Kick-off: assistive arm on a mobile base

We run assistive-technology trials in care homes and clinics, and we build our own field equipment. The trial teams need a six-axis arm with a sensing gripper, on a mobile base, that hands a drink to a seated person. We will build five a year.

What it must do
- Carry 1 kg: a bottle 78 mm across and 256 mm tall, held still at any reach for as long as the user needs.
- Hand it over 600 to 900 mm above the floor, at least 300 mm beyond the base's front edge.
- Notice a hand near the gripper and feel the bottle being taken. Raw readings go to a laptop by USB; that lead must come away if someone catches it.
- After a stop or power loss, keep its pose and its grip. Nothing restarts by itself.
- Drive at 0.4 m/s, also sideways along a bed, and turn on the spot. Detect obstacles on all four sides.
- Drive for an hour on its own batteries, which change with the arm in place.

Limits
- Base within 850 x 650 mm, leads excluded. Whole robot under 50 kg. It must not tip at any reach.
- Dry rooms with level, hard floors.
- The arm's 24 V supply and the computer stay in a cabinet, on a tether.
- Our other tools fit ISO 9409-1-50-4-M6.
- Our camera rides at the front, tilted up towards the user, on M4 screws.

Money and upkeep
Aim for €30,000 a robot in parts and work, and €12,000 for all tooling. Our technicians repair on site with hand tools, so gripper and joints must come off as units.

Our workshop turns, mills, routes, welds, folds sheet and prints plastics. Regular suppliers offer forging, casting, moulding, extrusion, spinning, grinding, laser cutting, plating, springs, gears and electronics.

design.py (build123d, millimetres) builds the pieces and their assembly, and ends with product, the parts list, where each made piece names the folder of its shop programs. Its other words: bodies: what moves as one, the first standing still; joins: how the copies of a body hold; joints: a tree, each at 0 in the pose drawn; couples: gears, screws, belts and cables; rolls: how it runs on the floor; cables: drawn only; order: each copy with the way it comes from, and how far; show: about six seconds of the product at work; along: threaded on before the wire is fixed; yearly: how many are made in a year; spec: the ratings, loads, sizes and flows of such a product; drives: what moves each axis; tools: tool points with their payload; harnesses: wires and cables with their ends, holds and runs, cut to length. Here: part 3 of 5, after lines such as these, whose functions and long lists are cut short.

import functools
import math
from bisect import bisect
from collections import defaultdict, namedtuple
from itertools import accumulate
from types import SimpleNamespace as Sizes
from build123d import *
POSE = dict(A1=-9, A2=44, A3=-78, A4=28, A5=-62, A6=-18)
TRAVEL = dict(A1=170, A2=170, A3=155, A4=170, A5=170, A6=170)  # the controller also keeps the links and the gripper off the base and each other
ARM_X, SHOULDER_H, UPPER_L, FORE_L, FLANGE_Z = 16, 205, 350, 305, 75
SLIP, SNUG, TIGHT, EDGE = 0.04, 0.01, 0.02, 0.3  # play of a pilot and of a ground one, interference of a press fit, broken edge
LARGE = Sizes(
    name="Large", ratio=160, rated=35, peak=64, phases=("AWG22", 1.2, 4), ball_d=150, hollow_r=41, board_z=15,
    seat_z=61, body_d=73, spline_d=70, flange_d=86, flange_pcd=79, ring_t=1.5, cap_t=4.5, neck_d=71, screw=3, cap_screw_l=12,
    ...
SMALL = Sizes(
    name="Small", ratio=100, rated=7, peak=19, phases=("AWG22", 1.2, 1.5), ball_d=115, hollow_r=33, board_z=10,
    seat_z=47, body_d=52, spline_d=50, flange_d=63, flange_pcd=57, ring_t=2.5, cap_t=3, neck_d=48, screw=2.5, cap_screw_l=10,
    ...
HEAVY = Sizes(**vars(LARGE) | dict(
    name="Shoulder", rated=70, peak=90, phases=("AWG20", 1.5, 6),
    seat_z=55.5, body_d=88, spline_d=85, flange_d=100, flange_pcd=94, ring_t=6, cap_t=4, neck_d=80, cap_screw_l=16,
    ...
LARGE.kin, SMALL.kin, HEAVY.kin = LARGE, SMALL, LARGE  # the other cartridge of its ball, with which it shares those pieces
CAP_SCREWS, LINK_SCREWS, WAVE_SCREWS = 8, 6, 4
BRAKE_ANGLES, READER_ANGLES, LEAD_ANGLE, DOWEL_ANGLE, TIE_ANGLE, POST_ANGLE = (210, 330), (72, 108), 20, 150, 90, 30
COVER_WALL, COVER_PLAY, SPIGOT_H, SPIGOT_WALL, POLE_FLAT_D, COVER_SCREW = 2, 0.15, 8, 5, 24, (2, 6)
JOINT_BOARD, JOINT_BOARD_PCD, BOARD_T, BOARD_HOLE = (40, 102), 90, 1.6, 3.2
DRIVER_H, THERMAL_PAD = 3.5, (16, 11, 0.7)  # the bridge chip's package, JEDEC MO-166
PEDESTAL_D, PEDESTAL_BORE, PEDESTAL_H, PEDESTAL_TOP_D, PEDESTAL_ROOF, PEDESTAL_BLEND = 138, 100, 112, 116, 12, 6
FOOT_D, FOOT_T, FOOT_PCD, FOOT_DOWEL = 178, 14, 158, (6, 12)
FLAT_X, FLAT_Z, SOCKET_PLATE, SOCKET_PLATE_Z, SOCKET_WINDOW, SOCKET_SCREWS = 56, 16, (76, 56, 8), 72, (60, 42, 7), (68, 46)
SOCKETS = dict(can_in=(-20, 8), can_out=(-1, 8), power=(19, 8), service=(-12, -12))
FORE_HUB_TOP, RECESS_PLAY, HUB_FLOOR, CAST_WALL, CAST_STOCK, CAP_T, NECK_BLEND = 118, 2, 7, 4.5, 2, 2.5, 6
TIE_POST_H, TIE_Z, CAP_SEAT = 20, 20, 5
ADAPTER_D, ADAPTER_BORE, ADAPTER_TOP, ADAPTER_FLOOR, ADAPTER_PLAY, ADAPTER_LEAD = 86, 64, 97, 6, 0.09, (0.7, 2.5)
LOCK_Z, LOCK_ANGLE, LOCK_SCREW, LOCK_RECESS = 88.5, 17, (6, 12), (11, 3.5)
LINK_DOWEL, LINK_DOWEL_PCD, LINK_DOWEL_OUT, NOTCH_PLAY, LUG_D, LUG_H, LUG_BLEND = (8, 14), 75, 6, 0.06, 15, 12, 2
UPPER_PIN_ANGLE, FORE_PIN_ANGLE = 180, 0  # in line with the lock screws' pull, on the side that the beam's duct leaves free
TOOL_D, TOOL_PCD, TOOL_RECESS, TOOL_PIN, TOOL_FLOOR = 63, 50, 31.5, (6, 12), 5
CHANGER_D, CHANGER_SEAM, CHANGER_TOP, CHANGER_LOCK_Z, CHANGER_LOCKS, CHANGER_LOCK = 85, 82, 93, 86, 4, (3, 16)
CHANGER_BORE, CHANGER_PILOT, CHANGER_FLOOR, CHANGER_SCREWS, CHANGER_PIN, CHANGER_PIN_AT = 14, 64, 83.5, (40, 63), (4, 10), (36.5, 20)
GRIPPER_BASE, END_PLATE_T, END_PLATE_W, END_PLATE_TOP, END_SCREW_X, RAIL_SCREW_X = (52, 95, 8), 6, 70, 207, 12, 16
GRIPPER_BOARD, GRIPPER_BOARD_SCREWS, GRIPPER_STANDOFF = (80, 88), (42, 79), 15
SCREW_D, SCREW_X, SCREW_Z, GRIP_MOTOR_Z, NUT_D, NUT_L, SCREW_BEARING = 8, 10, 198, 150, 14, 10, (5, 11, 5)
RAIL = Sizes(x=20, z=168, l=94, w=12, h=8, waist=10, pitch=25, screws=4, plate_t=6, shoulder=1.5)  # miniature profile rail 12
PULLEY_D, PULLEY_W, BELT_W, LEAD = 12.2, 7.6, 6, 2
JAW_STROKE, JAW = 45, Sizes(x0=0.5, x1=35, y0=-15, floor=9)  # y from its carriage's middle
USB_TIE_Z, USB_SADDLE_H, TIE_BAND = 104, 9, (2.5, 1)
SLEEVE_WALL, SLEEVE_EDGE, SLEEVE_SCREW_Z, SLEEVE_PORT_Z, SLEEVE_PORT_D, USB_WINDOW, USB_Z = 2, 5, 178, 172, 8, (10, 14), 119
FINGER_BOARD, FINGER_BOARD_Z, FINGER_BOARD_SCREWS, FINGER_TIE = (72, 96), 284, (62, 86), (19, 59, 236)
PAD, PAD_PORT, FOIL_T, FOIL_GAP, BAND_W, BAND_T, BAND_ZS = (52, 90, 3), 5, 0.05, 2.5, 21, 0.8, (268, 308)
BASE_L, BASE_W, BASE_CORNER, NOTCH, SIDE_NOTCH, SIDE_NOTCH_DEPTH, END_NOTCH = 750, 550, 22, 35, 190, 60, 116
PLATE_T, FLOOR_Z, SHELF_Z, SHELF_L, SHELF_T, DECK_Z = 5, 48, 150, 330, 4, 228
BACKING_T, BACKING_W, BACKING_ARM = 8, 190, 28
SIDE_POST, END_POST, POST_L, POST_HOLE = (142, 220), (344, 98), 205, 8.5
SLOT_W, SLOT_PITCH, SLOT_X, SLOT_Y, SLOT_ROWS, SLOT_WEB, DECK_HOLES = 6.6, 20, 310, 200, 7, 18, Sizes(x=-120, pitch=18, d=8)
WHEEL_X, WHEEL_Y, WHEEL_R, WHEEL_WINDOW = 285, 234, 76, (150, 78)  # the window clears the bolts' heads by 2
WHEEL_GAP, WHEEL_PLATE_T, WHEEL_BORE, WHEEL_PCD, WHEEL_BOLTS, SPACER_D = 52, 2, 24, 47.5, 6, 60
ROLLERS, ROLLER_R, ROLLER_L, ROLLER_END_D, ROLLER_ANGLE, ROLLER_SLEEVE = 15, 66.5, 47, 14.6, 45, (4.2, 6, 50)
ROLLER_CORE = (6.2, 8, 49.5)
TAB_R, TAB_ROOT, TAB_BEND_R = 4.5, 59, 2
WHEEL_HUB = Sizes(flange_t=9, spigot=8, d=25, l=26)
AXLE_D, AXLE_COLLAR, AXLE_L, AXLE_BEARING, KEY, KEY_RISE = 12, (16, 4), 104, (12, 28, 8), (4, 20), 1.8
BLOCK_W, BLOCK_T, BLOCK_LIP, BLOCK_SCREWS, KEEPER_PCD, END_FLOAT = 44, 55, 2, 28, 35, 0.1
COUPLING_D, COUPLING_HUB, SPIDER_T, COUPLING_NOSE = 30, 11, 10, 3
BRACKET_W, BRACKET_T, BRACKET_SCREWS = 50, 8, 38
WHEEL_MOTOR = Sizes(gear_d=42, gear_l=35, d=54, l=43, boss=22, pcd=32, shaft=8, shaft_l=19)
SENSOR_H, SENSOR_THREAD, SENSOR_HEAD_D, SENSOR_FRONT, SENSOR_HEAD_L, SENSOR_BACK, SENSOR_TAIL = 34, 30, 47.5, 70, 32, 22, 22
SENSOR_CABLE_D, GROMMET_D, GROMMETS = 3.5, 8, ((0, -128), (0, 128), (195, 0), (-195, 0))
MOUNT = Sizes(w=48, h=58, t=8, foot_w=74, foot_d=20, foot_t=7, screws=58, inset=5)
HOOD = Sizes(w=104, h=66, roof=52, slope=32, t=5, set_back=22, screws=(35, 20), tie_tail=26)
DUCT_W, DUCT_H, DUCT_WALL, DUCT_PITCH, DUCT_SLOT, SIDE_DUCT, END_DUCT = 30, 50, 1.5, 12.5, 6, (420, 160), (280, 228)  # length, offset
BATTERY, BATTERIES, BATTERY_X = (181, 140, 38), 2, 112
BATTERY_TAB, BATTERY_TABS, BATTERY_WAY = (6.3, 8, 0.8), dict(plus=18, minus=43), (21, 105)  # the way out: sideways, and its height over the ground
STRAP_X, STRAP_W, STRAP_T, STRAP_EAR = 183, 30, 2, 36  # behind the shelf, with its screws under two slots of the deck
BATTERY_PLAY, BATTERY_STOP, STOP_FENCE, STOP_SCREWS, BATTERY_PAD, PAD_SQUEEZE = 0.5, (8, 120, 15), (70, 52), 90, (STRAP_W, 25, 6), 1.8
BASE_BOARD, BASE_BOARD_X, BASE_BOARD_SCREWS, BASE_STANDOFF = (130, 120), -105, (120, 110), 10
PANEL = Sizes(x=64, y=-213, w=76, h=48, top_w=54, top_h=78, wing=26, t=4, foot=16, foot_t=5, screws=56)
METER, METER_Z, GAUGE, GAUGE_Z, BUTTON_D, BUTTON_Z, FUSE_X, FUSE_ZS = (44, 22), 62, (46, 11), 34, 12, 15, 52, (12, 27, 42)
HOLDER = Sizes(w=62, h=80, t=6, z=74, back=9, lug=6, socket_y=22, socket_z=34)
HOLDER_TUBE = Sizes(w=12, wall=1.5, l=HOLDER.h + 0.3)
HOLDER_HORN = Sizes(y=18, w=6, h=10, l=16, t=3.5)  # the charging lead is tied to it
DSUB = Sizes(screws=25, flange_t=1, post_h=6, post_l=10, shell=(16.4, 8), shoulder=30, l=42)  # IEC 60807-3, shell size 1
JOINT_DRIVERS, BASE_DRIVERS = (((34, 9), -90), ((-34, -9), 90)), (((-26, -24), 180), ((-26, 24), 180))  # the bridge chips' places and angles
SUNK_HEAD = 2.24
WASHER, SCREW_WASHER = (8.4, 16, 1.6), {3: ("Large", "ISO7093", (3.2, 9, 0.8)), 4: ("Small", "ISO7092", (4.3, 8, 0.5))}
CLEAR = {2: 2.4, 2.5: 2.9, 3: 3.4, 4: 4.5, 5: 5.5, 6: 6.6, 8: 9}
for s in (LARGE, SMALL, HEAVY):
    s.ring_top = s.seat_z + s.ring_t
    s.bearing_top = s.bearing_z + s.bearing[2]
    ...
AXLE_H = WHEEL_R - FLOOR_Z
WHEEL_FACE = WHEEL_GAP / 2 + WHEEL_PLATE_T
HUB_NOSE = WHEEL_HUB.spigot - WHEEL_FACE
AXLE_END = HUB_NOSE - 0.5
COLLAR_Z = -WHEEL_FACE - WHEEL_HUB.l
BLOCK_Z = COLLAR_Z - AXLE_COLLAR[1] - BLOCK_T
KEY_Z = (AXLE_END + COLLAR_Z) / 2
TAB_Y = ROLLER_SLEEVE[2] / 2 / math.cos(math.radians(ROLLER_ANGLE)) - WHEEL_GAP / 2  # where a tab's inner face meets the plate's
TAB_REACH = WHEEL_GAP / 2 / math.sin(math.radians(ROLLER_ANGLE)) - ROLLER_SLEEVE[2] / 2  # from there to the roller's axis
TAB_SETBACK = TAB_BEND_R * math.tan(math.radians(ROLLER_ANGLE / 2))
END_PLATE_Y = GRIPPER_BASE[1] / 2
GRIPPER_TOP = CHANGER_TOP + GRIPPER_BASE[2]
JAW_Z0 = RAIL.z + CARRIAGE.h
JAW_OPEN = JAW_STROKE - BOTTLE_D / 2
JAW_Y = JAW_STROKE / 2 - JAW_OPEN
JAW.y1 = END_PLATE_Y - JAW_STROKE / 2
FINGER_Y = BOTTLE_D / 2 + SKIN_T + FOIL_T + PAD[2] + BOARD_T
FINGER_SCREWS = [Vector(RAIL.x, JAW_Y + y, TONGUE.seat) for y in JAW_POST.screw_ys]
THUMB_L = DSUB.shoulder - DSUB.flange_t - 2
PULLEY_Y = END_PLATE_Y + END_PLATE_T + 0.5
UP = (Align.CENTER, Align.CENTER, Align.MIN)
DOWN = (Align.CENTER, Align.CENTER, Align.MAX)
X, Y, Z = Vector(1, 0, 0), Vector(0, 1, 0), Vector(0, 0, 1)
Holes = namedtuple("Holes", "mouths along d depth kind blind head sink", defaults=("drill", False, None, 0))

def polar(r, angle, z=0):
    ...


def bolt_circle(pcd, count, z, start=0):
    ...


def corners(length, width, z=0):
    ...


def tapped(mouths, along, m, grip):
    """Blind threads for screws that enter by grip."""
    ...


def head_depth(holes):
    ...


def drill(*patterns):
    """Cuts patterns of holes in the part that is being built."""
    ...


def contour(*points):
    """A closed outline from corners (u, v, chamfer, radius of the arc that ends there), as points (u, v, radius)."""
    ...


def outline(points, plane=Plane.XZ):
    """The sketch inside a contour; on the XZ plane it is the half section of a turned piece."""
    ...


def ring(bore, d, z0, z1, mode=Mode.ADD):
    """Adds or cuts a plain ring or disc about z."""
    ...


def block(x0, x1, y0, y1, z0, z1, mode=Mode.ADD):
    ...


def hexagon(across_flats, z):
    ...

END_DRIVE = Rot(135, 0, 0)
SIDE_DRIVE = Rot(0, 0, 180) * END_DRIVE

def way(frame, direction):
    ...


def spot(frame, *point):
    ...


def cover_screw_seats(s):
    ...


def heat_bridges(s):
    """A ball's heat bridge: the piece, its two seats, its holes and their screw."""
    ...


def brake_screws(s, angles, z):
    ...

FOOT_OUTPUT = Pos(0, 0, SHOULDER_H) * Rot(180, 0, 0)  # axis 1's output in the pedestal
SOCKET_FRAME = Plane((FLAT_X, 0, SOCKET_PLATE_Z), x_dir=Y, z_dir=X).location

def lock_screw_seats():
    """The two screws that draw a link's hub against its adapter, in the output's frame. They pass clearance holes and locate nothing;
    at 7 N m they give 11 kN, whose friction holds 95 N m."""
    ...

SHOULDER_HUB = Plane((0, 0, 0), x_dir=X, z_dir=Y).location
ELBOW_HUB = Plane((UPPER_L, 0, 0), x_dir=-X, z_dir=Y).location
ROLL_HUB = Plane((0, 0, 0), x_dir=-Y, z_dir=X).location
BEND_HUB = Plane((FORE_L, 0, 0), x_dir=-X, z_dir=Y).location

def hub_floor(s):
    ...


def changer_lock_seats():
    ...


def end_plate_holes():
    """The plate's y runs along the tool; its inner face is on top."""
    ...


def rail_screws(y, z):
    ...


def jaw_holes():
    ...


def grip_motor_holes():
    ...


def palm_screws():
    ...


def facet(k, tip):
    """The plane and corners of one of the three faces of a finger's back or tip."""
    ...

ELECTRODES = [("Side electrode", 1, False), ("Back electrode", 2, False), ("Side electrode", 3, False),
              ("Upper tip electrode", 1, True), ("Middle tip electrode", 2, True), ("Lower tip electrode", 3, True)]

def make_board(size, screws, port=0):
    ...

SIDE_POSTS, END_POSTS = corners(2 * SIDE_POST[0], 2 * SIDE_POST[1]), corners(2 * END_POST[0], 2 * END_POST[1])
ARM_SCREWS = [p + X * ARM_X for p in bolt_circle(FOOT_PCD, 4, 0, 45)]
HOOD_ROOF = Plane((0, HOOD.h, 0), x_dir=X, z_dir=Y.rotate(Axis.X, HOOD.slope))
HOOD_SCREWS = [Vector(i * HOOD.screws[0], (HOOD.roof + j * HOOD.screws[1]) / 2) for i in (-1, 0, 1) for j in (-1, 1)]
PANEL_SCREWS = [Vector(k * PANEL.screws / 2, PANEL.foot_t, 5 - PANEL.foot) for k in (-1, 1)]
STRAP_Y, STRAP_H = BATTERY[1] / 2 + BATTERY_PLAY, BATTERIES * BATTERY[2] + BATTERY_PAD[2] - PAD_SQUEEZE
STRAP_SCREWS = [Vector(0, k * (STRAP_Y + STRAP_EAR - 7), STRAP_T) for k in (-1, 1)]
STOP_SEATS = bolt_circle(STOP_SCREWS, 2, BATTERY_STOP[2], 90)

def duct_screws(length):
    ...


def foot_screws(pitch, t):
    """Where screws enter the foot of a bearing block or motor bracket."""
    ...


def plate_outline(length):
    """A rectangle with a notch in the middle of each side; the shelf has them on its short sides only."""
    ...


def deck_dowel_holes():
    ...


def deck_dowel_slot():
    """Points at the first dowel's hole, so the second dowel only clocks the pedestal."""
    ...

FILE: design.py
def make_deck():
    with BuildPart() as deck:
        extrude(plate_outline(BASE_L), PLATE_T)
        with BuildSketch():
            for row in range(SLOT_ROWS):
                x, y = SLOT_X - row * SLOT_PITCH, SLOT_Y - row * SLOT_PITCH
                with GridLocations(2 * x, y, 2, 2):
                    SlotOverall(y - SLOT_WEB - SLOT_W, SLOT_W, rotation=90)
                with GridLocations(x, 2 * y, 2, 2):
                    SlotOverall(x - SLOT_WEB - SLOT_W, SLOT_W)
            with Locations((DECK_HOLES.x, 0)), GridLocations(0, DECK_HOLES.pitch, 1, 2):
                Circle(DECK_HOLES.d / 2)
        extrude(amount=PLATE_T, mode=Mode.SUBTRACT)
        extrude(deck_dowel_slot(), PLATE_T, mode=Mode.SUBTRACT)
        drill(Holes(SIDE_POSTS + END_POSTS, Z, POST_HOLE, PLATE_T), Holes(ARM_SCREWS, Z, CLEAR[8], PLATE_T),
              Holes([Vector(p) for p in GROMMETS], Z, GROMMET_D, PLATE_T), *deck_dowel_holes())
    return deck.part


def make_backing_plate():
    """Leads the arm's moment from the foot to the four side posts"""
    with BuildPart() as plate:
        with BuildSketch() as sketch:
            Rectangle(2 * SIDE_POST[0], BACKING_W)
            with GridLocations(2 * SIDE_POST[0], 0, 2, 1):
                SlotCenterToCenter(2 * SIDE_POST[1], BACKING_ARM, rotation=90)
            fillet([v for v in sketch.vertices() if abs(v.Y) < BACKING_W], BACKING_ARM)
        extrude(amount=BACKING_T)
        drill(Holes(SIDE_POSTS, Z, POST_HOLE, BACKING_T), Holes(ARM_SCREWS, Z, CLEAR[8], BACKING_T))
    return plate.part


def make_grommet(cable_d, hole_d, t):
    bore, neck = cable_d / 2, hole_d / 2
    with BuildPart() as grommet:
        revolve(outline(contour((bore, -t - 2), (neck + 0.8, -t - 2, 1.4), (neck + 0.8, -t), (neck, -t), (neck, 0), (neck + 1.5, 0),
                                (neck + 1.5, 1.5, 0.6), (bore, 1.5))), Axis.Z)
    return grommet.part


def make_post():
    with BuildPart() as post:
        Cylinder(4, POST_L, align=DOWN)
    return post.part


def wheel_plate_tooth():
    """One tooth of the flat: along its back to the bend, and across to its root."""
    y = TAB_Y - TAB_SETBACK
    return [(TAB_ROOT - 3, -9), (ROLLER_R + TAB_R, y - 3), (ROLLER_R + TAB_R, y), (TAB_ROOT, y), (TAB_ROOT - 3, y)]


def wheel_tab():
    """A tab in its own plane, from the end of the bend."""
    reach = TAB_REACH - TAB_SETBACK
    return contour((TAB_ROOT, 0), (ROLLER_R + TAB_R, 0), (ROLLER_R + TAB_R, reach), (ROLLER_R, reach + TAB_R, 0, -TAB_R), (ROLLER_R - TAB_R, reach, 0, -TAB_R))


def wheel_plate_web():
    with BuildSketch() as web:
        Polygon(*[Vector(p).rotate(Axis.Z, 360 * k / ROLLERS) for k in range(ROLLERS) for p in wheel_plate_tooth()], align=None)
        Circle(WHEEL_BORE / 2 + 0.1, mode=Mode.SUBTRACT)
        with PolarLocations(WHEEL_PCD / 2, WHEEL_BOLTS):
            Circle(CLEAR[5] / 2, mode=Mode.SUBTRACT)
    return web.sketch

def make_wheel_plate(hand):
    """The inner face lies on z = 0, and the tabs bend down from it."""
    t, y = WHEEL_PLATE_T, TAB_Y - TAB_SETBACK
    hinge = Axis((0, y, -TAB_BEND_R), -X)
    with BuildPart() as flap:
        extrude(outline(wheel_tab(), Plane((0, y, 0))), t)
        drill(Holes([Vector(ROLLER_R, y + TAB_REACH - TAB_SETBACK)], Z, ROLLER_SLEEVE[0], t))
    with BuildPart() as tab:
        revolve(outline(contour((TAB_ROOT, 0), (ROLLER_R + TAB_R, 0), (ROLLER_R + TAB_R, t), (TAB_ROOT, t)), Plane.XZ.offset(-y)), hinge, ROLLER_ANGLE)
        add(flap.part.rotate(hinge, ROLLER_ANGLE))
    with BuildPart() as plate:
        extrude(wheel_plate_web(), t)
        with PolarLocations(0, ROLLERS):
            add(tab.part)
        if hand < 0:
            mirror(about=Plane.XZ, mode=Mode.REPLACE)
    return plate.part


def roller_profile():
    """A rubber tread, vulcanised on its core. The barrel's arc keeps the wheel's outline round."""
    bore, end, half = ROLLER_CORE[1] / 2, ROLLER_END_D / 2, ROLLER_L / 2
    crown = WHEEL_R - ROLLER_R - end
    arc = (half**2 + crown**2) / (2 * crown)
    return contour((bore, -half), (end, -half), (end + crown, 0, 0, -arc), (end, half, 0, -arc), (bore, half))


def make_roller():
    with BuildPart() as roller:
        revolve(outline(roller_profile()), Axis.Z)
    return roller.part


def make_roller_core():
    with BuildPart() as core:
        ring(*ROLLER_CORE[:2], -ROLLER_CORE[2] / 2, ROLLER_CORE[2] / 2)
    return core.part


def make_roller_sleeve():
    with BuildPart() as sleeve:
        ring(*ROLLER_SLEEVE[:2], 0, ROLLER_SLEEVE[2])
    return sleeve.part


def wheel_spacer_profile():
    return contour((WHEEL_BORE / 2, 0, 0.5), (SPACER_D / 2, 0, 0.5), (SPACER_D / 2, WHEEL_GAP, 0.5), (WHEEL_BORE / 2, WHEEL_GAP, 0.5))


def wheel_spacer_holes():
    return [Holes(bolt_circle(WHEEL_PCD, WHEEL_BOLTS, WHEEL_GAP), -Z, CLEAR[5], WHEEL_GAP)]


def make_wheel_spacer():
    with BuildPart() as spacer:
        revolve(outline(wheel_spacer_profile()), Axis.Z)
        drill(*wheel_spacer_holes())
    return spacer.part


def wheel_hub_profile():
    bore, spigot, back = AXLE_D / 2, (WHEEL_BORE - SLIP) / 2, -WHEEL_FACE - WHEEL_HUB.flange_t
    return contour((bore, COLLAR_Z, 0.5), (WHEEL_HUB.d / 2, COLLAR_Z, 1), (WHEEL_HUB.d / 2, back), (SPACER_D / 2, back, 1), (SPACER_D / 2, -WHEEL_FACE, EDGE),
                   (spigot, -WHEEL_FACE), (spigot, HUB_NOSE, 0.8), (bore, HUB_NOSE, 0.5))


def wheel_hub_holes():
    return [Holes(bolt_circle(WHEEL_PCD, WHEEL_BOLTS, -WHEEL_FACE), -Z, 5, WHEEL_HUB.flange_t, "tap")]


def make_wheel_hub():
    with BuildPart() as hub:
        revolve(outline(wheel_hub_profile()), Axis.Z)
        block(0, AXLE_D / 2 + KEY_RISE, -KEY[0] / 2, KEY[0] / 2, COLLAR_Z, HUB_NOSE, Mode.SUBTRACT)  # keyway to DIN 6885
        drill(*wheel_hub_holes())
    return hub.part


def axle_profile():
    """The bearings' seat is k5; the end for the coupling is eased, so that they slide up to it."""
    hub, seat, collar, back = (AXLE_D - TIGHT) / 2, (AXLE_D + TIGHT / 2) / 2, AXLE_COLLAR[0] / 2, COLLAR_Z - AXLE_COLLAR[1]
    return contour((0, AXLE_END - AXLE_L), (hub, AXLE_END - AXLE_L, 0.8), (hub, BLOCK_Z + BLOCK_LIP), (seat, BLOCK_Z + BLOCK_LIP), (seat, back),
                   (collar, back, EDGE), (collar, COLLAR_Z, EDGE), (hub, COLLAR_Z), (hub, AXLE_END, 0.8), (0, AXLE_END))


def axle_holes():
    return [tapped([Z * AXLE_END], -Z, 5, 10)]


KEY_SEAT = Plane((AXLE_D / 2 - 2.5, 0, KEY_Z), x_dir=Z, z_dir=X)  # DIN 6885


def make_axle():
    with BuildPart() as axle:
        revolve(outline(axle_profile()), Axis.Z)
        add(KEY_SEAT.location * make_key(), mode=Mode.SUBTRACT)
        drill(*axle_holes())
    return axle.part


def make_key():
    with BuildPart() as key:
        with BuildSketch():
            SlotOverall(KEY[1], KEY[0])
        extrude(amount=KEY[0])
    return key.part


def arch(width):
    """The outline of what stands on the floor plate round a wheel's axis."""
    r = width / 2
    return outline(contour((-r, -AXLE_H), (r, -AXLE_H), (r, 0), (0, r, 0, -r), (-r, 0, 0, -r)), Plane.XY)


def bearing_block_holes():
    """The foot's screws, and two whose washers keep the bearings in against the wheel's side thrust."""
    return [tapped(foot_screws(BLOCK_SCREWS, BLOCK_T), Y, 5, 11), tapped(bolt_circle(KEEPER_PCD, 2, BLOCK_T), -Z, 3, 5.2)]


def make_bearing_block():
    """The outer rings slide in its H7 bore, with a little end float between its lip and the keepers."""
    r, lip = (AXLE_BEARING[1] + SNUG) / 2, BLOCK_LIP - END_FLOAT
    with BuildPart() as housing:
        extrude(arch(BLOCK_W), BLOCK_T)
        revolve(outline(contour((0, 0), (r - 2, 0), (r - 2, lip), (r, lip), (r, BLOCK_T - 0.5), (r + 0.5, BLOCK_T), (0, BLOCK_T))), Axis.Z, mode=Mode.SUBTRACT)
        drill(*bearing_block_holes())
    return housing.part


def bearing_spacer_profile():
    """Lies between the inner rings, by which both bearings are pressed onto the axle."""
    bore, r, length = AXLE_D / 2 + 0.1, AXLE_COLLAR[0] / 2, BLOCK_T - BLOCK_LIP - 2 * AXLE_BEARING[2]
    return contour((bore, 0, EDGE), (r, 0, EDGE), (r, length, EDGE), (bore, length, EDGE))


def make_bearing_spacer():
    with BuildPart() as spacer:
        revolve(outline(bearing_spacer_profile()), Axis.Z)
    return spacer.part


def motor_bracket_holes():
    return [Holes(bolt_circle(WHEEL_MOTOR.pcd, 4, BRACKET_T, 45), -Z, CLEAR[4], BRACKET_T, sink=SUNK_HEAD * 4),
            tapped(foot_screws(BRACKET_SCREWS, BRACKET_T), Y, 4, 7)]


def make_motor_bracket():
    with BuildPart() as bracket:
        extrude(arch(BRACKET_W), BRACKET_T)
        ring(0, WHEEL_MOTOR.boss + 0.1, 0, BRACKET_T, Mode.SUBTRACT)
        drill(*motor_bracket_holes())
    return bracket.part


def wheel_gearbox_holes():
    return [Holes(bolt_circle(WHEEL_MOTOR.pcd, 4, 0, 45), -Z, 4, 9.5, "tap")]


def make_wheel_gearbox():
    m = WHEEL_MOTOR
    with BuildPart() as gearbox:
        revolve(outline(contour((0, -m.gear_l), (m.gear_d / 2, -m.gear_l), (m.gear_d / 2, 0, 0.5), (m.boss / 2, 0), (m.boss / 2, 2.5),
                                (m.shaft / 2 + 0.05, 2.5), (m.shaft / 2 + 0.05, -8), (0, -8))), Axis.Z)
        drill(*wheel_gearbox_holes())
    return gearbox.part


def make_wheel_motor():
    m = WHEEL_MOTOR
    with BuildPart() as motor:
        ring(0, m.d, -m.gear_l - m.l, -m.gear_l)
        chamfer(motor.edges().filter_by(GeomType.CIRCLE), 1.5)
    return motor.part


def coupling_claws(start):
    with BuildSketch(Plane.XY.offset(-SPIDER_T / 2)) as claws:
        with PolarLocations(COUPLING_D / 2, 2, start):
            Rectangle(COUPLING_D / 2, COUPLING_D / 2.4)
        Circle(COUPLING_D / 2, mode=Mode.INTERSECT)
    return claws.sketch


def make_coupling_hub(bore, side):
    """A clamping hub of the jaw coupling; the axle's has a nose that bears on the inner bearing."""
    near, far = side * SPIDER_T / 2, side * (SPIDER_T / 2 + COUPLING_HUB)
    with BuildPart() as hub:
        ring(bore, COUPLING_D, min(near, far), max(near, far))
        if side > 0:
            ring(bore, AXLE_COLLAR[0], far, far + COUPLING_NOSE)
        block(-COUPLING_D, 0, -0.5, 0.5, near + 2 * side, far + side * COUPLING_NOSE, Mode.SUBTRACT)  # clamping slit
        extrude(coupling_claws(45 + 45 * side), SPIDER_T)
    return hub.part


def make_coupling_spider():
    with BuildPart() as spider:
        ring(WHEEL_MOTOR.shaft, COUPLING_D - 0.6, -SPIDER_T / 2, SPIDER_T / 2)
        for start in (0, 90):
            extrude(coupling_claws(start), SPIDER_T, mode=Mode.SUBTRACT)
    return spider.part


def mount_holes():
    return [Holes([Y * SENSOR_H], -Z, SENSOR_THREAD + 0.5, MOUNT.t),
            Holes([Vector(k * MOUNT.screws / 2, 0, -MOUNT.inset) for k in (-1, 1)], Y, CLEAR[6], MOUNT.foot_t)]


def make_sensor_mount():
    m = MOUNT
    with BuildPart() as mount:
        block(-m.w / 2 + 2, m.w / 2 - 2, 0, m.h, -m.t, 0)
        fillet(mount.edges().filter_by(Axis.Z).group_by(Axis.Y)[-1], 5)
        with BuildSketch(Plane((0, 0, -m.inset), x_dir=X, z_dir=Y)):
            RectangleRounded(m.foot_w, m.foot_d, 5)
        extrude(amount=m.foot_t)
        drill(*mount_holes())
    return mount.part


def make_sensor_hood():
    """The front sensor's mount, with a sloping shelf for a camera."""
    m, h = MOUNT, HOOD
    with BuildPart() as hood:
        block(-h.w / 2, h.w / 2, 0, h.h, -m.t, 0)
        with BuildSketch(HOOD_ROOF):
            with Locations((0, h.roof / 2)):
                RectangleRounded(h.w, h.roof, 4)
            with Locations(*HOOD_SCREWS):
                Circle(CLEAR[4] / 2, mode=Mode.SUBTRACT)
        extrude(amount=-h.t)
        for x in (-h.w / 2, h.w / 2 - h.t):
            extrude(outline(contour((0, 0), (0, -m.foot_d + m.inset), (h.h + 5, -m.foot_d + m.inset), (h.h - 4, 0)), Plane.YZ.offset(x)), h.t, dir=X)  # cheeks
        for x in (-m.screws / 2, m.screws / 2):
            gable = contour((x - 6, 0), (x + 6, 0), (x + 6, SENSOR_H), (x, SENSOR_H + 9, 2.5), (x - 6, SENSOR_H))
            extrude(outline(gable, Plane.XY), -m.t, mode=Mode.SUBTRACT)  # room for the screws
        block(-h.w / 2, h.w / 2, 0, m.foot_t, -m.inset - m.foot_d / 2, -m.inset + m.foot_d / 2)
        drill(*mount_holes())
    return hood.part


def make_sensor_tie():
    """A cable tie round the front sensor's barrel, behind its nut."""
    (w, t), r = TIE_BAND, SENSOR_THREAD / 2
    with BuildPart() as tie:
        ring(2 * r, 2 * (r + t), -w, 0)
        block(r + t / 2, r + 5, -2, 2, -1.5 * w, 0)  # head
        block(r + 2, r + 2 + t, -HOOD.tie_tail, 0, -w, 0)
    return tie.part


def make_sensor_barrel():
    with BuildPart() as barrel:
        ring(0, SENSOR_THREAD, -SENSOR_BACK, SENSOR_FRONT - SENSOR_HEAD_L)
    return barrel.part


def make_sensor_head():
    r, z = SENSOR_HEAD_D / 2, SENSOR_FRONT - SENSOR_HEAD_L
    with BuildPart() as head:
        revolve(outline(contour((0, z), (r - 6, z), (r, z + 10), (r, SENSOR_FRONT, 1), (r - 3, SENSOR_FRONT), (r - 3, SENSOR_FRONT - 4), (0, SENSOR_FRONT - 4))), Axis.Z)
    return head.part


def make_sensor_transducer():
    with BuildPart() as transducer:
        ring(0, SENSOR_HEAD_D - 11, SENSOR_FRONT - 4, SENSOR_FRONT)
    return transducer.part


def make_sensor_tail():
    z = -SENSOR_BACK
    with BuildPart() as tail:
        revolve(outline(contour((0, z - SENSOR_TAIL), (7, z - SENSOR_TAIL, 1), (7, z - 11), (14, z - 11, 2), (14, z), (0, z))), Axis.Z)
    return tail.part


def make_duct(length):
    with BuildPart() as duct:
        Box(length, DUCT_W, DUCT_H, align=UP)
        block(-length, length, DUCT_WALL - DUCT_W / 2, DUCT_W / 2 - DUCT_WALL, DUCT_WALL, DUCT_H, Mode.SUBTRACT)
        with Locations((0, 0, 9)), GridLocations(DUCT_PITCH, 0, 2 * int(length / 2 / DUCT_PITCH - 0.5) + 1, 1):
            Box(DUCT_SLOT, DUCT_W, DUCT_H, align=UP, mode=Mode.SUBTRACT)
        drill(Holes(duct_screws(length), -Z, CLEAR[4], DUCT_WALL))
    return duct.part


def make_duct_lid(length):
    with BuildPart() as lid:
        block(-length / 2, length / 2, -DUCT_W / 2 - 1, DUCT_W / 2 + 1, DUCT_H - 7, DUCT_H + DUCT_WALL)
        block(-length, length, -DUCT_W / 2, DUCT_W / 2, 0, DUCT_H, Mode.SUBTRACT)
    return lid.part


def make_battery():
    with BuildPart() as battery:
        Box(*BATTERY, align=UP)
        fillet(battery.edges(), 3)
        with Locations(*[(x, -BATTERY[1] / 2, BATTERY[2] / 2) for x in BATTERY_TABS.values()]):
            Box(*BATTERY_TAB, align=(Align.CENTER, Align.MAX, Align.CENTER))
    return battery.part


def make_battery_stop():
    """Stands before each end of the two packs"""
    with BuildPart() as stop:
        Box(*BATTERY_STOP, align=UP)
        chamfer(stop.edges().group_by(Axis.Z)[-1].filter_by(Axis.X), 3)
        Box(BATTERY_STOP[0], *STOP_FENCE, align=UP)
        chamfer(stop.edges().group_by(Axis.Z)[-1], 2)
        drill(Holes(STOP_SEATS, -Z, CLEAR[4], BATTERY_STOP[2]))
    return stop.part


def make_battery_strap():
    """Squeezes two pads of cellular rubber onto the battery's shoulders, with about 100 N."""
    y, t = STRAP_Y + STRAP_T / 2, STRAP_T
    half = [(y + STRAP_EAR, t / 2), (y, t / 2), (y, STRAP_H + t / 2)]
    with BuildPart() as strap:
        with BuildSketch(Plane.YZ):
            with BuildLine():
                FilletPolyline(*half, *[(-u, v) for u, v in half[::-1]], radius=1.5 * t)
            trace(line_width=t)
        extrude(amount=STRAP_W / 2, both=True)
        drill(Holes(STRAP_SCREWS, -Z, CLEAR[5], t))
    return strap.part


def make_base_board():
    return make_board(BASE_BOARD, BASE_BOARD_SCREWS)


def make_panel():
    p = PANEL
    with BuildPart() as panel:
        extrude(outline(contour((-p.w / 2, 0), (p.w / 2 + p.wing, 0), (p.w / 2 + p.wing, p.h + 5, 4), (p.w / 2 - 2, p.h + 5), (p.top_w / 2, p.top_h, 3),
                                (-p.top_w / 2, p.top_h, 3), (-p.w / 2, p.h)), Plane.XY), p.t, dir=-Z)
        block(-p.w / 2, p.w / 2, 0, p.foot_t, -p.foot, 0)
        for x in (-p.w / 2, p.w / 2 - p.t):
            extrude(outline(contour((p.foot_t, -p.t), (p.foot_t, -p.foot), (p.h, -p.t)), Plane.YZ.offset(x)), p.t, dir=X)  # gussets
        for (w, h), y in ((METER, METER_Z), (GAUGE, GAUGE_Z)):
            block(-w / 2, w / 2, y - h / 2, y + h / 2, -p.t, 0, Mode.SUBTRACT)
        drill(Holes([Y * BUTTON_Z, *[Vector(FUSE_X, y) for y in FUSE_ZS]], -Z, BUTTON_D + 0.3, p.t), Holes(PANEL_SCREWS, -Y, CLEAR[4], p.foot_t))
    return panel.part


def make_instrument(w, h):
    """A panel instrument with a bezel and two catches."""
    with BuildPart() as instrument:
        block(-w / 2 - 1.5, w / 2 + 1.5, -h / 2 - 1.5, h / 2 + 1.5, 0, 2)
        block(-w / 2 + 3, w / 2 - 3, -h / 2 + 2.5, h / 2 - 2.5, 1.4, 2, Mode.SUBTRACT)
        block(-w / 2 + 0.15, w / 2 - 0.15, -h / 2 + 0.15, h / 2 - 0.15, -14, 0)
        block(-w / 2 - 0.4, w / 2 + 0.4, -3, 3, -PANEL.t - 1.5, -PANEL.t - 0.05)
    return instrument.part


def make_panel_fitting(head_d, head_h):
    """A button or fuse holder with an M12 x 1 neck."""
    with BuildPart() as fitting:
        revolve(outline(contour((0, -16), (BUTTON_D / 2, -16, 0.5), (BUTTON_D / 2, 0), (7.2, 0), (7.2, 2), (head_d / 2, 2), (head_d / 2, head_h, 1), (0, head_h))), Axis.Z)
    return fitting.part


def make_socket_holder():
    """Its two lugs sit on a square tube round a post; the post's axis is z. The cut-out is that of a D-sub 9 (IEC 60807-3)."""
    h = HOLDER
    with BuildPart() as holder:
        block(-h.back - h.t, -h.back, -h.w / 2 + 5, h.w / 2 + 5, 0, h.h)
        fillet(holder.edges().filter_by(Axis.X), 4)
        with BuildSketch(Plane.XY, Plane.XY.offset(h.h - h.lug)):
            RectangleRounded(2 * h.back, 2 * h.back + 2, 3)
            Rectangle(h.back, 2 * h.back + 2, align=(Align.MAX, Align.CENTER))
            Rectangle(HOLDER_TUBE.w + 0.2, HOLDER_TUBE.w + 0.2, mode=Mode.SUBTRACT)
        extrude(amount=h.lug)
        block(-h.back - h.t, -h.back, h.socket_y - 5.5, h.socket_y + 5.5, h.socket_z - 9.8, h.socket_z + 9.8, Mode.SUBTRACT)
        horn, back = HOLDER_HORN, -h.back - h.t
        for x0, x1, z0 in ((back, -h.back, h.h), (back, back + horn.l, h.h + horn.h - horn.t), (back + horn.l - 1.5, back + horn.l, h.h + horn.h - horn.t - 1)):
            block(x0, x1, horn.y - horn.w / 2, horn.y + horn.w / 2, z0, h.h + horn.h)
        drill(Holes([Vector(-h.back, h.socket_y, h.socket_z + k * DSUB.screws / 2) for k in (-1, 1)], -X, 3.2, h.t))
    return holder.part


def make_holder_tube():
    """Takes the nuts' whole force past the holder's lugs, and keeps the holder from swivelling."""
    t = HOLDER_TUBE
    with BuildPart() as tube:
        Box(t.w, t.w, t.l, align=UP)
        Box(t.w - 2 * t.wall, t.w - 2 * t.wall, t.l, align=UP, mode=Mode.SUBTRACT)
    return tube.part


def make_data_socket():
    with BuildPart() as socket:
        block(-15.4, 15.4, -6.25, 6.25, 0, DSUB.flange_t)
        block(-9.5, 9.5, -5.2, 5.2, -7, 0)
        Box(*DSUB.shell, DSUB.flange_t + DSUB.post_h, align=UP)
        drill(Holes(bolt_circle(DSUB.screws, 2, 0), Z, 3.1, DSUB.flange_t))
    return socket.part


def make_jack_post():
    with BuildPart() as post:
        extrude(hexagon(5, 0), DSUB.post_h)
        ring(0, 3, -DSUB.post_l, 0)
        ring(0, 3, 1, DSUB.post_h, Mode.SUBTRACT)
    return post.part


def make_data_plug():
    face, (w, h) = DSUB.flange_t + DSUB.post_h, DSUB.shell
    half = [(16, face), (16, DSUB.shoulder), (9, DSUB.shoulder), (7, DSUB.l)]
    with BuildPart() as plug:
        extrude(outline(contour(*half, *[(-u, v) for u, v in half[::-1]])), 7.5, both=True)
        chamfer(plug.edges().filter_by(Plane.XZ), 1)
        with Locations((0, 0, face)):
            Box(w + 1, h + 1, DSUB.post_h - 0.5, align=DOWN)
            Box(w, h, DSUB.post_h, align=DOWN, mode=Mode.SUBTRACT)
        drill(Holes(bolt_circle(DSUB.screws, 2, face), Z, CLEAR[3], DSUB.shoulder - face))
    return plug.part


def make_thumb_screw():
    with BuildPart() as screw:
        revolve(outline(contour((0, -THUMB_L), (1.5, -THUMB_L, EDGE), (1.5, 0), (3, 0), (3, 10, 0.5), (0, 10))), Axis.Z)
        block(-3, 3, -0.4, 0.4, 8.5, 10, Mode.SUBTRACT)
    return screw.part


# ================================================================ Where each copy lies, what holds it, and the order of assembly

PLACES, BODIES, STANDARD = defaultdict(list), defaultdict(list, base=[]), {}
JOINS, JOINTS, COUPLES, DRIVES, WIRED = [], [], [], [], {}
SCREW_NORM = {"Cap": "ISO4762", "Button": "ISO7380", "Sunk": "ISO10642"}
FLIP = Rot(180, 0, 0)


def place(piece, frame, body="base"):
    PLACES[piece].append(frame)
    BODIES[body].append(copy := f"{piece}-{len(PLACES[piece])}")
    return copy


def join(a, b, how):
    JOINS.append([a, b, how])


def hinge(name, on, moves, frame, **more):
    JOINTS.append({"name": name, "type": "hinge", "on": on, "moves": moves, "at": frame.position, "axis": way(frame, Z), **more})


def put(copies, direction=None, travel=60):
    step = {"put": [copies] if isinstance(copies, str) else list(copies)}
    return step if direction is None else {**step, "from": direction, "travel": travel}


def group(name, steps, direction=None, travel=100):
    return [{"group": name, "steps": steps}, put("@" + name, direction, travel)]


def screws(kind, m, length, frame, seats, out, body="base"):
    """Places screws with their heads on these seats, and gives the step that drives them. Those without a locknut are set with medium threadlocker."""
    piece = f"{kind} screw M{m}x{length}"
    STANDARD[piece] = {"bought": f"{SCREW_NORM[kind]} M{m}x{length}", "finish": "stainless steel" if kind == "Button" else "blackened steel"}
    return put([place(piece, frame * Plane(p, z_dir=out).location, body) for p in seats], way(frame, out), length + 2)


def screws_on_washers(kind, m, length, frame, seats, body="base"):
    series, _, size = SCREW_WASHER[m]
    return [put([place(f"{series} washer M{m}", frame * Pos(p), body) for p in seats], way(frame, Z), 10),
            screws(kind, m, length, frame, [p + Z * size[2] for p in seats], Z, body)]


def dowel(size, frame, into, body):
    piece = "Dowel {}x{}".format(*size)
    STANDARD[piece] = {"bought": "ISO2338 {}x{}".format(*size)}
    join(pin := place(piece, frame, body), into, "press")
    return put(pin, way(frame, Z), size[1])


def bearing(piece, frame, inner_body, outer_body, shaft=None, seat=None):
    rings = place(f"{piece} inner ring", frame, inner_body), place(f"{piece} outer ring", frame, outer_body)
    for race, other in zip(rings, (shaft, seat)):
        if other:
            join(race, other, "press")
    return rings


def board_on_standoffs(piece, frame, feet, height, body, drivers=()):
    up, board = way(frame, Z), place(piece, frame * Pos(0, 0, height), body)
    steps = [put([place(f"Standoff {height}", frame * Pos(p), body) for p in feet], up, 10), put(board, up),
             screws("Button", 3, 6, frame, [p + Z * (height + BOARD_T) for p in feet], Z, body)]
    for at, angle in drivers:
        join(sink := place("Heat sink", frame * Pos(*at, height + BOARD_T) * Rot(0, 0, angle), body), board, "glue")
        steps.append(put(sink, up, 20))
    return steps


def cartridge(axis, s, case, out, ball, link, sense):
    """One axis: case is its frame in the ball, out the frame of its output on the link."""
    rotor, up, n, kin = f"{axis} rotor", way(case, Z), s.name, s.kin.name
    carrier, stator, spline, spline_ring, cap = (place(f"{n} {piece}", case, ball) for piece in ("motor carrier", "stator", "circular spline", "spline ring", "bearing cap"))
    shaft, magnets, generator = (place(f"{n} {piece}", case, rotor) for piece in ("rotor shaft", "rotor", "wave generator"))
    flange, disc, cup = (place(f"{n} {piece}", out, link) for piece in ("output flange", "clamp disc", "flexspline"))
    magnet, reader = (place(f"{kin} {piece}", case, ball) for piece in ("brake magnet", "encoder reader"))
    armature, motor_ring = (place(f"{kin} {piece}", case, rotor) for piece in ("brake armature", "motor code ring"))
    output_ring = place(f"{kin} output code ring", out, link)
    liners = [place(f"{kin} tube liner", out * Pos(0, 0, s.liner_z) * end, link) for end in (Pos(0, 0, s.face_z - s.kin.face_z), FLIP)]
    bush = place(f"{kin} lead bush", case * Pos(polar(s.lead_r, LEAD_ANGLE)), ball)
    seal = place(f"{n} lip seal", case * Pos(0, 0, s.face_z - 1 - s.seal[2]), ball)
    rear = bearing(f"{kin} rear bearing", case * Pos(0, 0, s.rear_z), rotor, ball, shaft, carrier)
    front = bearing(f"{kin} front bearing", case * Pos(0, 0, s.front_z), link, rotor, seat=shaft)
    main = bearing(f"{n} output bearing", case * Pos(0, 0, s.bearing_z), link, ball, flange)
    for a, b, how in ((stator, carrier, "glue"), (magnets, shaft, "press"), (armature, shaft, "press"), (motor_ring, shaft, "glue"),
                      (output_ring, flange, "press"), *[(liner, flange, "glue") for liner in liners], (bush, carrier, "glue"),
                      (seal, cap, "press")):  # the seal's rubber is sold oversize, and drawn as fitted
        join(a, b, how)
    hinge(rotor, ball, rotor, case * Pos(0, 0, s.rear_z + s.rear_bearing[2] / 2))
    COUPLES.append({"follows": rotor, "drive": axis, "ratio": -sense * s.ratio, "between": [generator, cup], "unit": True})
    DRIVES.append({"joint": axis, "by": [stator, magnets], "rated": s.rated, "peak": s.peak, "speed": 72, "brake": True})
    WIRED[axis] = s, stator, reader, magnet
    steps = [
        put(carrier), put(bush, -up, 10), put(stator, up, 30), put(rear, -up, 10),
        *group(f"{axis} rotor set", [put(shaft), put(magnets, -up, 40), put(front, up, 10)], up, 45),
        put(magnet, -up, 20), screws("Cap", s.brake_screw, 5, case, brake_screws(s, BRAKE_ANGLES, s.brake_seat), -Z, ball),
        put(armature, -up, 20), put(motor_ring, -up, 10), put(reader, way(case, Y), 25),
        screws("Cap", s.brake_screw, s.reader_screw_l, case, brake_screws(s, READER_ANGLES, s.reader_z), -Z, ball),
        put(generator, up, 10), screws("Sunk", *s.wave_screw, case, bolt_circle(s.wave_pcd, WAVE_SCREWS, s.gear_z + s.wave_t), Z, rotor),
        put(spline, up, 15), put(spline_ring, up, 15), screws("Cap", s.screw, s.spline_screw_l, case, bolt_circle(s.spline_pcd, s.spline_screws, s.head_z), Z, ball),
        *group(f"{axis} output", [
            put(flange), dowel(s.dowel, out * Pos(polar(s.link_pcd / 2, DOWEL_ANGLE, s.face_z - s.dowel[1] / 2)), flange, link),
            put(main, -up, 20), put(disc, -up, 15), put(cup, -up, 25),
            screws("Cap", *s.boss_screw, out, bolt_circle(s.boss_pcd, s.boss_screws, s.boss_z, 30), -Z, link), put(liners[0], up, 40)], up, 65),
        put(output_ring, -up, 10), put(liners[1], -up, 40), *group(f"{axis} cap", [put(cap), put(seal, up, 10)], up, 30)]
    return [*group(f"{axis} drive", steps, up, 70),
            screws("Cap", s.screw, s.cap_screw_l, case, bolt_circle(s.flange_pcd, CAP_SCREWS, s.ring_top + s.cap_t, 22.5), Z, ball)]


def ball_module(name, s, frame, end, side):
    """A housing with its two cartridges and its board; end and side are (axis, output's frame, link, sense)."""
    steps = [put(place(f"{s.name} ball housing", frame, name))]
    for drive, size, (axis, out, link, sense) in ((END_DRIVE, s.kin, end), (SIDE_DRIVE, s, side)):
        steps += cartridge(axis, size, frame * drive, out, name, link, sense)
    steps += board_on_standoffs("Joint board", frame, bolt_circle(JOINT_BOARD_PCD, 4, 0, 45), s.board_z, name)
    # A large motor's bridge loses 4.8 W at its rating, a small one's 0.7 W, and 5.2 W at its peak: they stay within 18 K of the housing, and A2's within 35 K.
    # The feet stand in thermal paste.
    piece, seats, holes, screw = heat_bridges(s.kin)
    for seat, (at, _) in zip(seats, JOINT_DRIVERS):
        bridge, pad = place(piece, frame * seat, name), place("Thermal pad", frame * Pos(*at, s.board_z + BOARD_T + DRIVER_H), name)
        join(pad, bridge, "glue")
        steps += [*group(bridge.lower(), [put(bridge), put(pad, way(frame, -Z), 25)], way(frame, Z), 40),
                  screws("Cap", *screw, frame * seat, [p + Z * head_depth(holes) for p in holes.mouths], -Z, name)]
    return steps


def ball_cover(name, s, frame):
    return [put(place(f"{s.kin.name} ball cover", frame, name), way(frame, Z), 40),
            *[screws("Sunk", *COVER_SCREW, frame, [p.origin], p.z_dir, name) for p in cover_screw_seats(s)]]


def output_screws(s, out, floor, body):
    return screws("Cap", s.link_screw, floor + s.link_grip, out, bolt_circle(s.link_pcd, LINK_SCREWS, s.face_z + floor), Z, body)


def tie_bridge(s, frame, body):
    return [put(place(f"{s.name} tie bridge", frame, body), way(frame, Z), 130), screws("Cap", 3, 25, frame, bolt_circle(s.tie_pcd, 2, TIE_POST_H, TIE_ANGLE), Z, body)]


def adapter(piece, s, out, body):
    return [put(place(piece, out, body), way(out, Z), 30), output_screws(s, out, hub_floor(s) - s.face_z, body),
            *tie_bridge(s.kin, out * Pos(0, 0, hub_floor(s)), body)]


def pinned_link(piece, frame, outputs, angle):
    """A casting gets its pins, and slides onto the adapter of the first output."""
    body, seat = piece.lower(), Pos(polar(LINK_DOWEL_PCD / 2, angle, ADAPTER_TOP + LINK_DOWEL[1] - LINK_DOWEL_OUT)) * FLIP
    casting = place(piece, frame, body)
    return group(body + " link", [put(casting), *[dowel(LINK_DOWEL, out * seat, casting, body) for out in outputs]], way(outputs[0], Z), 60)


def lock_screws(out, body):
    steps = [screws("Button", *LOCK_SCREW, out, [p.origin], p.z_dir, body) for p in lock_screw_seats()]
    STANDARD["Button screw M{}x{}".format(*LOCK_SCREW)]["finish"] = "blackened steel"
    return steps


def link_cap(s, out, body):
    return [put(place(f"{s.name} link cap", out, body), way(out, Z), 50),
            {**screws("Cap", 3, 10, out, bolt_circle(s.tie_pcd, 2, hub_floor(s) + CAP_SEAT, POST_ANGLE), Z, body), "travel": 55}]


# ---- The chain of frames; each has z along the link that follows.
FOOT = Pos(ARM_X, 0, DECK_Z)
SHOULDER = FOOT * Pos(0, 0, SHOULDER_H) * Rot(0, 0, POSE["A1"])
UPPER = SHOULDER * Rot(0, POSE["A2"], 0)
ELBOW = UPPER * Pos(0, 0, UPPER_L) * Rot(0, POSE["A3"], 0)
FORE = ELBOW * Rot(0, 0, POSE["A4"])
WRIST = FORE * Pos(0, 0, FORE_L) * Rot(0, POSE["A5"], 0)
TOOL = WRIST * Rot(0, 0, POSE["A6"])
ALONG, ACROSS = Rot(0, -90, 0), Rot(-90, 0, 0)  # lay a piece's x along a frame's z, and its z along a frame's y
BALL = Rot(0, 0, 180) * END_DRIVE.inverse()
BALLS = {"shoulder": (HEAVY, SHOULDER * Rot(0, 180, 0) * BALL), "elbow": (LARGE, ELBOW * BALL), "wrist": (SMALL, WRIST * BALL)}
OUTPUT = dict(A1=FOOT * FOOT_OUTPUT, A2=UPPER * ALONG * SHOULDER_HUB, A3=UPPER * ALONG * ELBOW_HUB, A4=FORE * ALONG * ROLL_HUB, A5=FORE * ALONG * BEND_HUB, A6=TOOL)
SOCKET_FACE = FOOT * SOCKET_FRAME * Pos(0, 0, SOCKET_PLATE[2])
JAWS = {"far jaw": TOOL, "near jaw": TOOL * Rot(0, 0, 180)}
SLEEVE_HALVES = ("Lower sleeve half", "Sleeve half")
FINGER_BOARD_FRAME = Pos(0, FINGER_Y - BOARD_T, FINGER_BOARD_Z) * ACROSS
HOLDER_FRAME = Pos(END_POST[0], -END_POST[1], HOLDER.z)
DATA_FRAME = HOLDER_FRAME * Plane((-HOLDER.back, HOLDER.socket_y, HOLDER.socket_z), x_dir=Z, z_dir=X).location

def arm():
    chain = ["base", "shoulder", "upper arm", "elbow", "forearm", "wrist", "hand"]
    frames = [SHOULDER, UPPER * ACROSS, ELBOW * ACROSS, FORE, WRIST * ACROSS, TOOL]
    for axis, on, moves, frame in zip(POSE, chain, chain[1:], frames):
        hinge(axis, on, moves, frame, range=[-TRAVEL[axis] - POSE[axis], TRAVEL[axis] - POSE[axis]])
    drive = lambda axis, link, sense: (axis, OUTPUT[axis], link, sense)
    out = {axis: way(frame, Z) for axis, frame in OUTPUT.items()}
    shoulder = ball_module("shoulder", *BALLS["shoulder"], drive("A1", "base", 1), drive("A2", "upper arm", 1))
    elbow = ball_module("elbow", *BALLS["elbow"], drive("A4", "forearm", 1), drive("A3", "upper arm", -1))
    wrist = ball_module("wrist", *BALLS["wrist"], drive("A6", "hand", 1), drive("A5", "forearm", -1))
    pedestal = place("Pedestal", FOOT)
    shoulder += [put(pedestal, -Z, 30), output_screws(LARGE, OUTPUT["A1"], PEDESTAL_ROOF, "base"),
                 *tie_bridge(LARGE, OUTPUT["A1"] * Pos(0, 0, LARGE.face_z + PEDESTAL_ROOF), "base"),
                 *[dowel(FOOT_DOWEL, FOOT * Pos(p) * FLIP, pedestal, "base") for p in bolt_circle(FOOT_PCD, 2, FOOT_DOWEL[1] - PLATE_T + 1)],
                 put(place("Socket plate", FOOT * SOCKET_FRAME), X), screws("Cap", 3, 12, SOCKET_FACE, corners(*SOCKET_SCREWS, -2), Z),
                 put([place("Power socket" if name == "power" else "Bus socket", SOCKET_FACE * Pos(*p)) for name, p in SOCKETS.items()], X, 30),
                 *adapter("Shoulder adapter", HEAVY, OUTPUT["A2"], "upper arm")]
    elbow += adapter("Link adapter", LARGE, OUTPUT["A3"], "upper arm") + adapter("Link adapter", LARGE, OUTPUT["A4"], "forearm")
    return [
        *group("shoulder module", shoulder, Z), screws("Cap", 8, 25, FOOT, bolt_circle(FOOT_PCD, 4, -PLATE_T - BACKING_T, 45), -Z)], [
        *pinned_link("Upper arm", UPPER * ALONG, [OUTPUT["A2"], OUTPUT["A3"]], UPPER_PIN_ANGLE), *lock_screws(OUTPUT["A2"], "upper arm"),
        *group("elbow module", elbow, -out["A3"]), *lock_screws(OUTPUT["A3"], "upper arm"),
        *pinned_link("Forearm", FORE * ALONG, [OUTPUT["A4"]], FORE_PIN_ANGLE), *lock_screws(OUTPUT["A4"], "forearm"),
        *group("wrist module", wrist, -out["A5"]), output_screws(SMALL, OUTPUT["A5"], HUB_FLOOR, "forearm"),
        *tie_bridge(SMALL, OUTPUT["A5"] * Pos(0, 0, hub_floor(SMALL)), "forearm")]


def finger(jaw, frame):
    shell, board = place("Finger", frame, jaw), place("Finger board", frame * FINGER_BOARD_FRAME, jaw)
    face = frame * Pos(0, FINGER_Y - BOARD_T, FINGER_BOARD_Z) * ACROSS * FLIP
    foam, foil = place("Foam pad", face, jaw), place("Pad electrode", face * Pos(0, 0, PAD[2]), jaw)
    skin = place("Pad skin", face * Pos(0, 0, PAD[2] + FOIL_T), jaw)
    steps, electrodes = [put(shell)], []
    for piece, k, tip in ELECTRODES:
        seat = frame * facet(k, tip)[0].location
        electrodes.append(place(piece, seat, jaw))
        join(electrodes[-1], shell, "glue")
        steps.append(put(electrodes[-1], way(seat, Z), 20))
    bands = [place("Finger band", frame * Pos(0, 0, z), jaw) for z in BAND_ZS]
    for a, b in ((foam, board), (foil, foam), (skin, foil), *[(band, electrodes[1]) for band in bands]):
        join(a, b, "glue")
    inward, tie = way(frame, -Y), place("Finger tie", frame, jaw)
    join(tie, shell, "tie")
    steps += [put(bands, -inward, 40), put(board, inward, 30),
              put([place("Tapping screw", frame * FINGER_BOARD_FRAME * Pos(p) * FLIP, jaw) for p in corners(*FINGER_BOARD_SCREWS)], inward, 15),
              put(foam, inward, 30), put(foil, inward, 30), put(skin, inward, 30), {"put": [tie], "in_place": "wound"}]
    return [*group(f"{jaw} finger", steps, way(frame, Z), 170), *screws_on_washers("Cap", 4, 16, frame, FINGER_SCREWS, jaw)]


def gripper():
    ahead, side = way(TOOL, Z), way(TOOL, Y)
    flange, top = place("Tool flange", TOOL, "hand"), TOOL * Pos(0, 0, GRIPPER_TOP)
    across = lambda z, y=0, x=0: TOOL * Pos(x, y, z) * ACROSS
    motor, shaft = place("Grip motor", across(GRIP_MOTOR_Z, END_PLATE_Y), "hand"), place("Grip motor shaft", across(GRIP_MOTOR_Z, END_PLATE_Y), "grip motor")
    pulleys, spindles = [place("Motor pulley", across(GRIP_MOTOR_Z, PULLEY_Y), "grip motor")], {}
    belt = place("Belt", across(GRIP_MOTOR_Z, PULLEY_Y + PULLEY_W / 2), "hand")
    join(pulleys[0], shaft, "press")
    hinge("grip motor", "hand", "grip motor", across(GRIP_MOTOR_Z, END_PLATE_Y))
    for piece, x in (("Lead screw", SCREW_X), ("Left lead screw", -SCREW_X)):
        name = piece.lower()
        spindles[name] = place(piece, across(SCREW_Z, 0, x), name)
        pulleys.append(place("Screw pulley", across(SCREW_Z, PULLEY_Y, x), name))
        join(pulleys[-1], spindles[name], "press")
        hinge(name, "hand", name, across(SCREW_Z, 0, x))
    slide = [put(place("Rail plate", TOOL * Pos(0, 0, RAIL.z - RAIL.plate_t) * Rot(0, 0, 90), "hand"))]
    plates, fixing, nuts, (right, left) = [], [], [], spindles.values()
    for (jaw, frame), screw, piece, hand in zip(JAWS.items(), (right, left), ("Lead nut", "Left lead nut"), (1, -1)):
        outward, jaw_frame, rail = way(frame, Y), frame * Pos(0, JAW_Y, JAW_Z0), frame * Pos(RAIL.x, 0, RAIL.z) * Rot(0, 0, 90)
        jaw_block, nut = place("Jaw", jaw_frame, jaw), place(piece, frame * Pos(SCREW_X, JAW_Y + JAW.y1 - NUT_L, SCREW_Z) * ACROSS, jaw)
        plate_frame = frame * Pos(0, END_PLATE_Y + END_PLATE_T, 0) * Rot(90, 0, 0)
        plate = place("End plate", plate_frame, "hand")
        rings = [bearing("Screw bearing", plate_frame * Pos(k * hand * SCREW_X, SCREW_Z, END_PLATE_T - SCREW_BEARING[2]), name, "hand", spindle, plate)
                 for k, (name, spindle) in zip((1, -1), spindles.items())]
        join(nut, jaw_block, "press")
        # The pads meet, and open to 90; the jaws find their zero against the end plates, under the palm.
        JOINTS.append({"name": jaw, "type": "slide", "on": "hand", "moves": jaw, "at": spot(frame, SCREW_X, JAW_Y, SCREW_Z), "axis": outward, "range": [JAW_OPEN - JAW_STROKE, JAW_OPEN]})
        nuts.append(nut)
        feet = jaw_holes()[0]
        slide += [put(place("Guide rail", rail, "hand"), ahead, 20), screws("Cap", 3, 8, rail, rail_screws(0, RAIL.h - 4.5), Z, "hand") | {"travel": 20},
                  put(place("Guide carriage", rail * Pos(JAW_Y, 0), jaw), outward, RAIL.l), *group(jaw + " block", [put(jaw_block), put(nut, outward, 20)], ahead, 40),
                  screws("Cap", 3, 12, jaw_frame, [p - Z * head_depth(feet) for p in feet.mouths], Z, jaw) | {"travel": 40},
                  put(screw, side, 110)]  # screwed in, not pushed
        plates += [*group(jaw + " end plate", [put(plate), *[put(pair, -outward, 10) for pair in rings]], outward, 30),
                   screws("Button", 3, 12, plate_frame, end_plate_holes()[0].mouths, -Z, "hand")]
        fixing.append(screws("Button", 4, 16, plate_frame, end_plate_holes()[4].mouths, -Z, "hand"))
    COUPLES.extend([{"follows": "lead screw", "drive": "far jaw", "ratio": -360 / LEAD, "between": [right, nuts[0]], "unit": True},
                    {"follows": "grip motor", "drive": "lead screw", "between": pulleys[:2], "belt": belt},
                    {"follows": "left lead screw", "drive": "grip motor", "between": [pulleys[2], pulleys[0]], "belt": belt},
                    {"follows": "near jaw", "drive": "left lead screw", "ratio": -LEAD / 360, "between": [nuts[1], left], "unit": True}])
    DRIVES.append({"joint": "far jaw", "by": [motor, shaft], "rated": 120, "peak": 200, "speed": 20})  # both jaws together; 0.14 N m give 150 N at the screws' 35 %
    slide += [*plates, put([motor, shaft], -side, 20) | {"path": [-side * 16, way(TOOL, X) * 60]},
              screws("Sunk", 2, 10, across(GRIP_MOTOR_Z, END_PLATE_Y + END_PLATE_T), grip_motor_holes()[0].mouths, Z, "hand"),
              put(pulleys, side, 15), {"put": [belt], "in_place": "wound"}]  # the endless belt goes on together with its pulleys
    slide += [put(place("Palm", TOOL, "hand"), ahead, 20), screws("Sunk", 2, 10, TOOL, palm_screws(), Z, "hand")]
    sleeves, halves = [], []
    for piece, frame in zip(SLEEVE_HALVES, JAWS.values()):
        halves.append(place(piece, frame * ALONG, "hand"))
        seats = [Vector(SLEEVE_SCREW_Z, k * (END_PLATE_Y + END_PLATE_T / 2), END_PLATE_W / 2 + 2) for k in (-1, 1)]
        sleeves += [put(halves[-1], way(frame, -X)), screws("Cap", 3, 8, frame * ALONG, seats, Z, "hand") | {"travel": 30}]
    light, disc = place("Light ring", TOOL * ALONG, "hand"), place("Changer disc", TOOL, "hand")
    for half in halves:
        join(light, half, "tie")
    join(diamond := place("Diamond pin", TOOL * Pos(TOOL_PCD / 2, 0, FLANGE_Z + TOOL_PIN[1] / 2) * FLIP, "hand"), disc, "press")
    pins = [put(diamond, -ahead, TOOL_PIN[1]),
            dowel(CHANGER_PIN, TOOL * Pos(polar(*CHANGER_PIN_AT, CHANGER_SEAM - CHANGER_PIN[1] / 2)), disc, "hand")]
    # The gripper goes on and off as one unit, with the changer's four screws and the bus plug under the sleeve's lower half.
    unit = [put(place("Changer ring", TOOL, "hand")), put(place("Gripper base", TOOL * Pos(0, 0, CHANGER_TOP), "hand"), ahead),
            screws("Sunk", 4, 16, top, corners(*CHANGER_SCREWS), Z, "hand"),
            *board_on_standoffs("Gripper board", top, corners(*GRIPPER_BOARD_SCREWS), GRIPPER_STANDOFF, "hand"),
            *group("jaw drive", slide, ahead, 120), *fixing, *[step for jaw, frame in JAWS.items() for step in finger(jaw, frame)]]
    return [put(flange, ahead), output_screws(SMALL, TOOL, TOOL_FLOOR, "hand"), *group("changer disc", [put(disc), *pins], ahead, 60),
            screws("Cap", 6, 16, TOOL, bolt_circle(TOOL_PCD, 4, CHANGER_FLOOR, 45), Z, "hand"), *tie_bridge(SMALL, TOOL * Pos(0, 0, CHANGER_FLOOR), "hand"),
            *group("gripper", unit, ahead), *[screws("Sunk", *CHANGER_LOCK, TOOL, [p.origin], p.z_dir, "hand") for p in changer_lock_seats()],
            *sleeves, {"put": [light], "in_place": "wound"}]
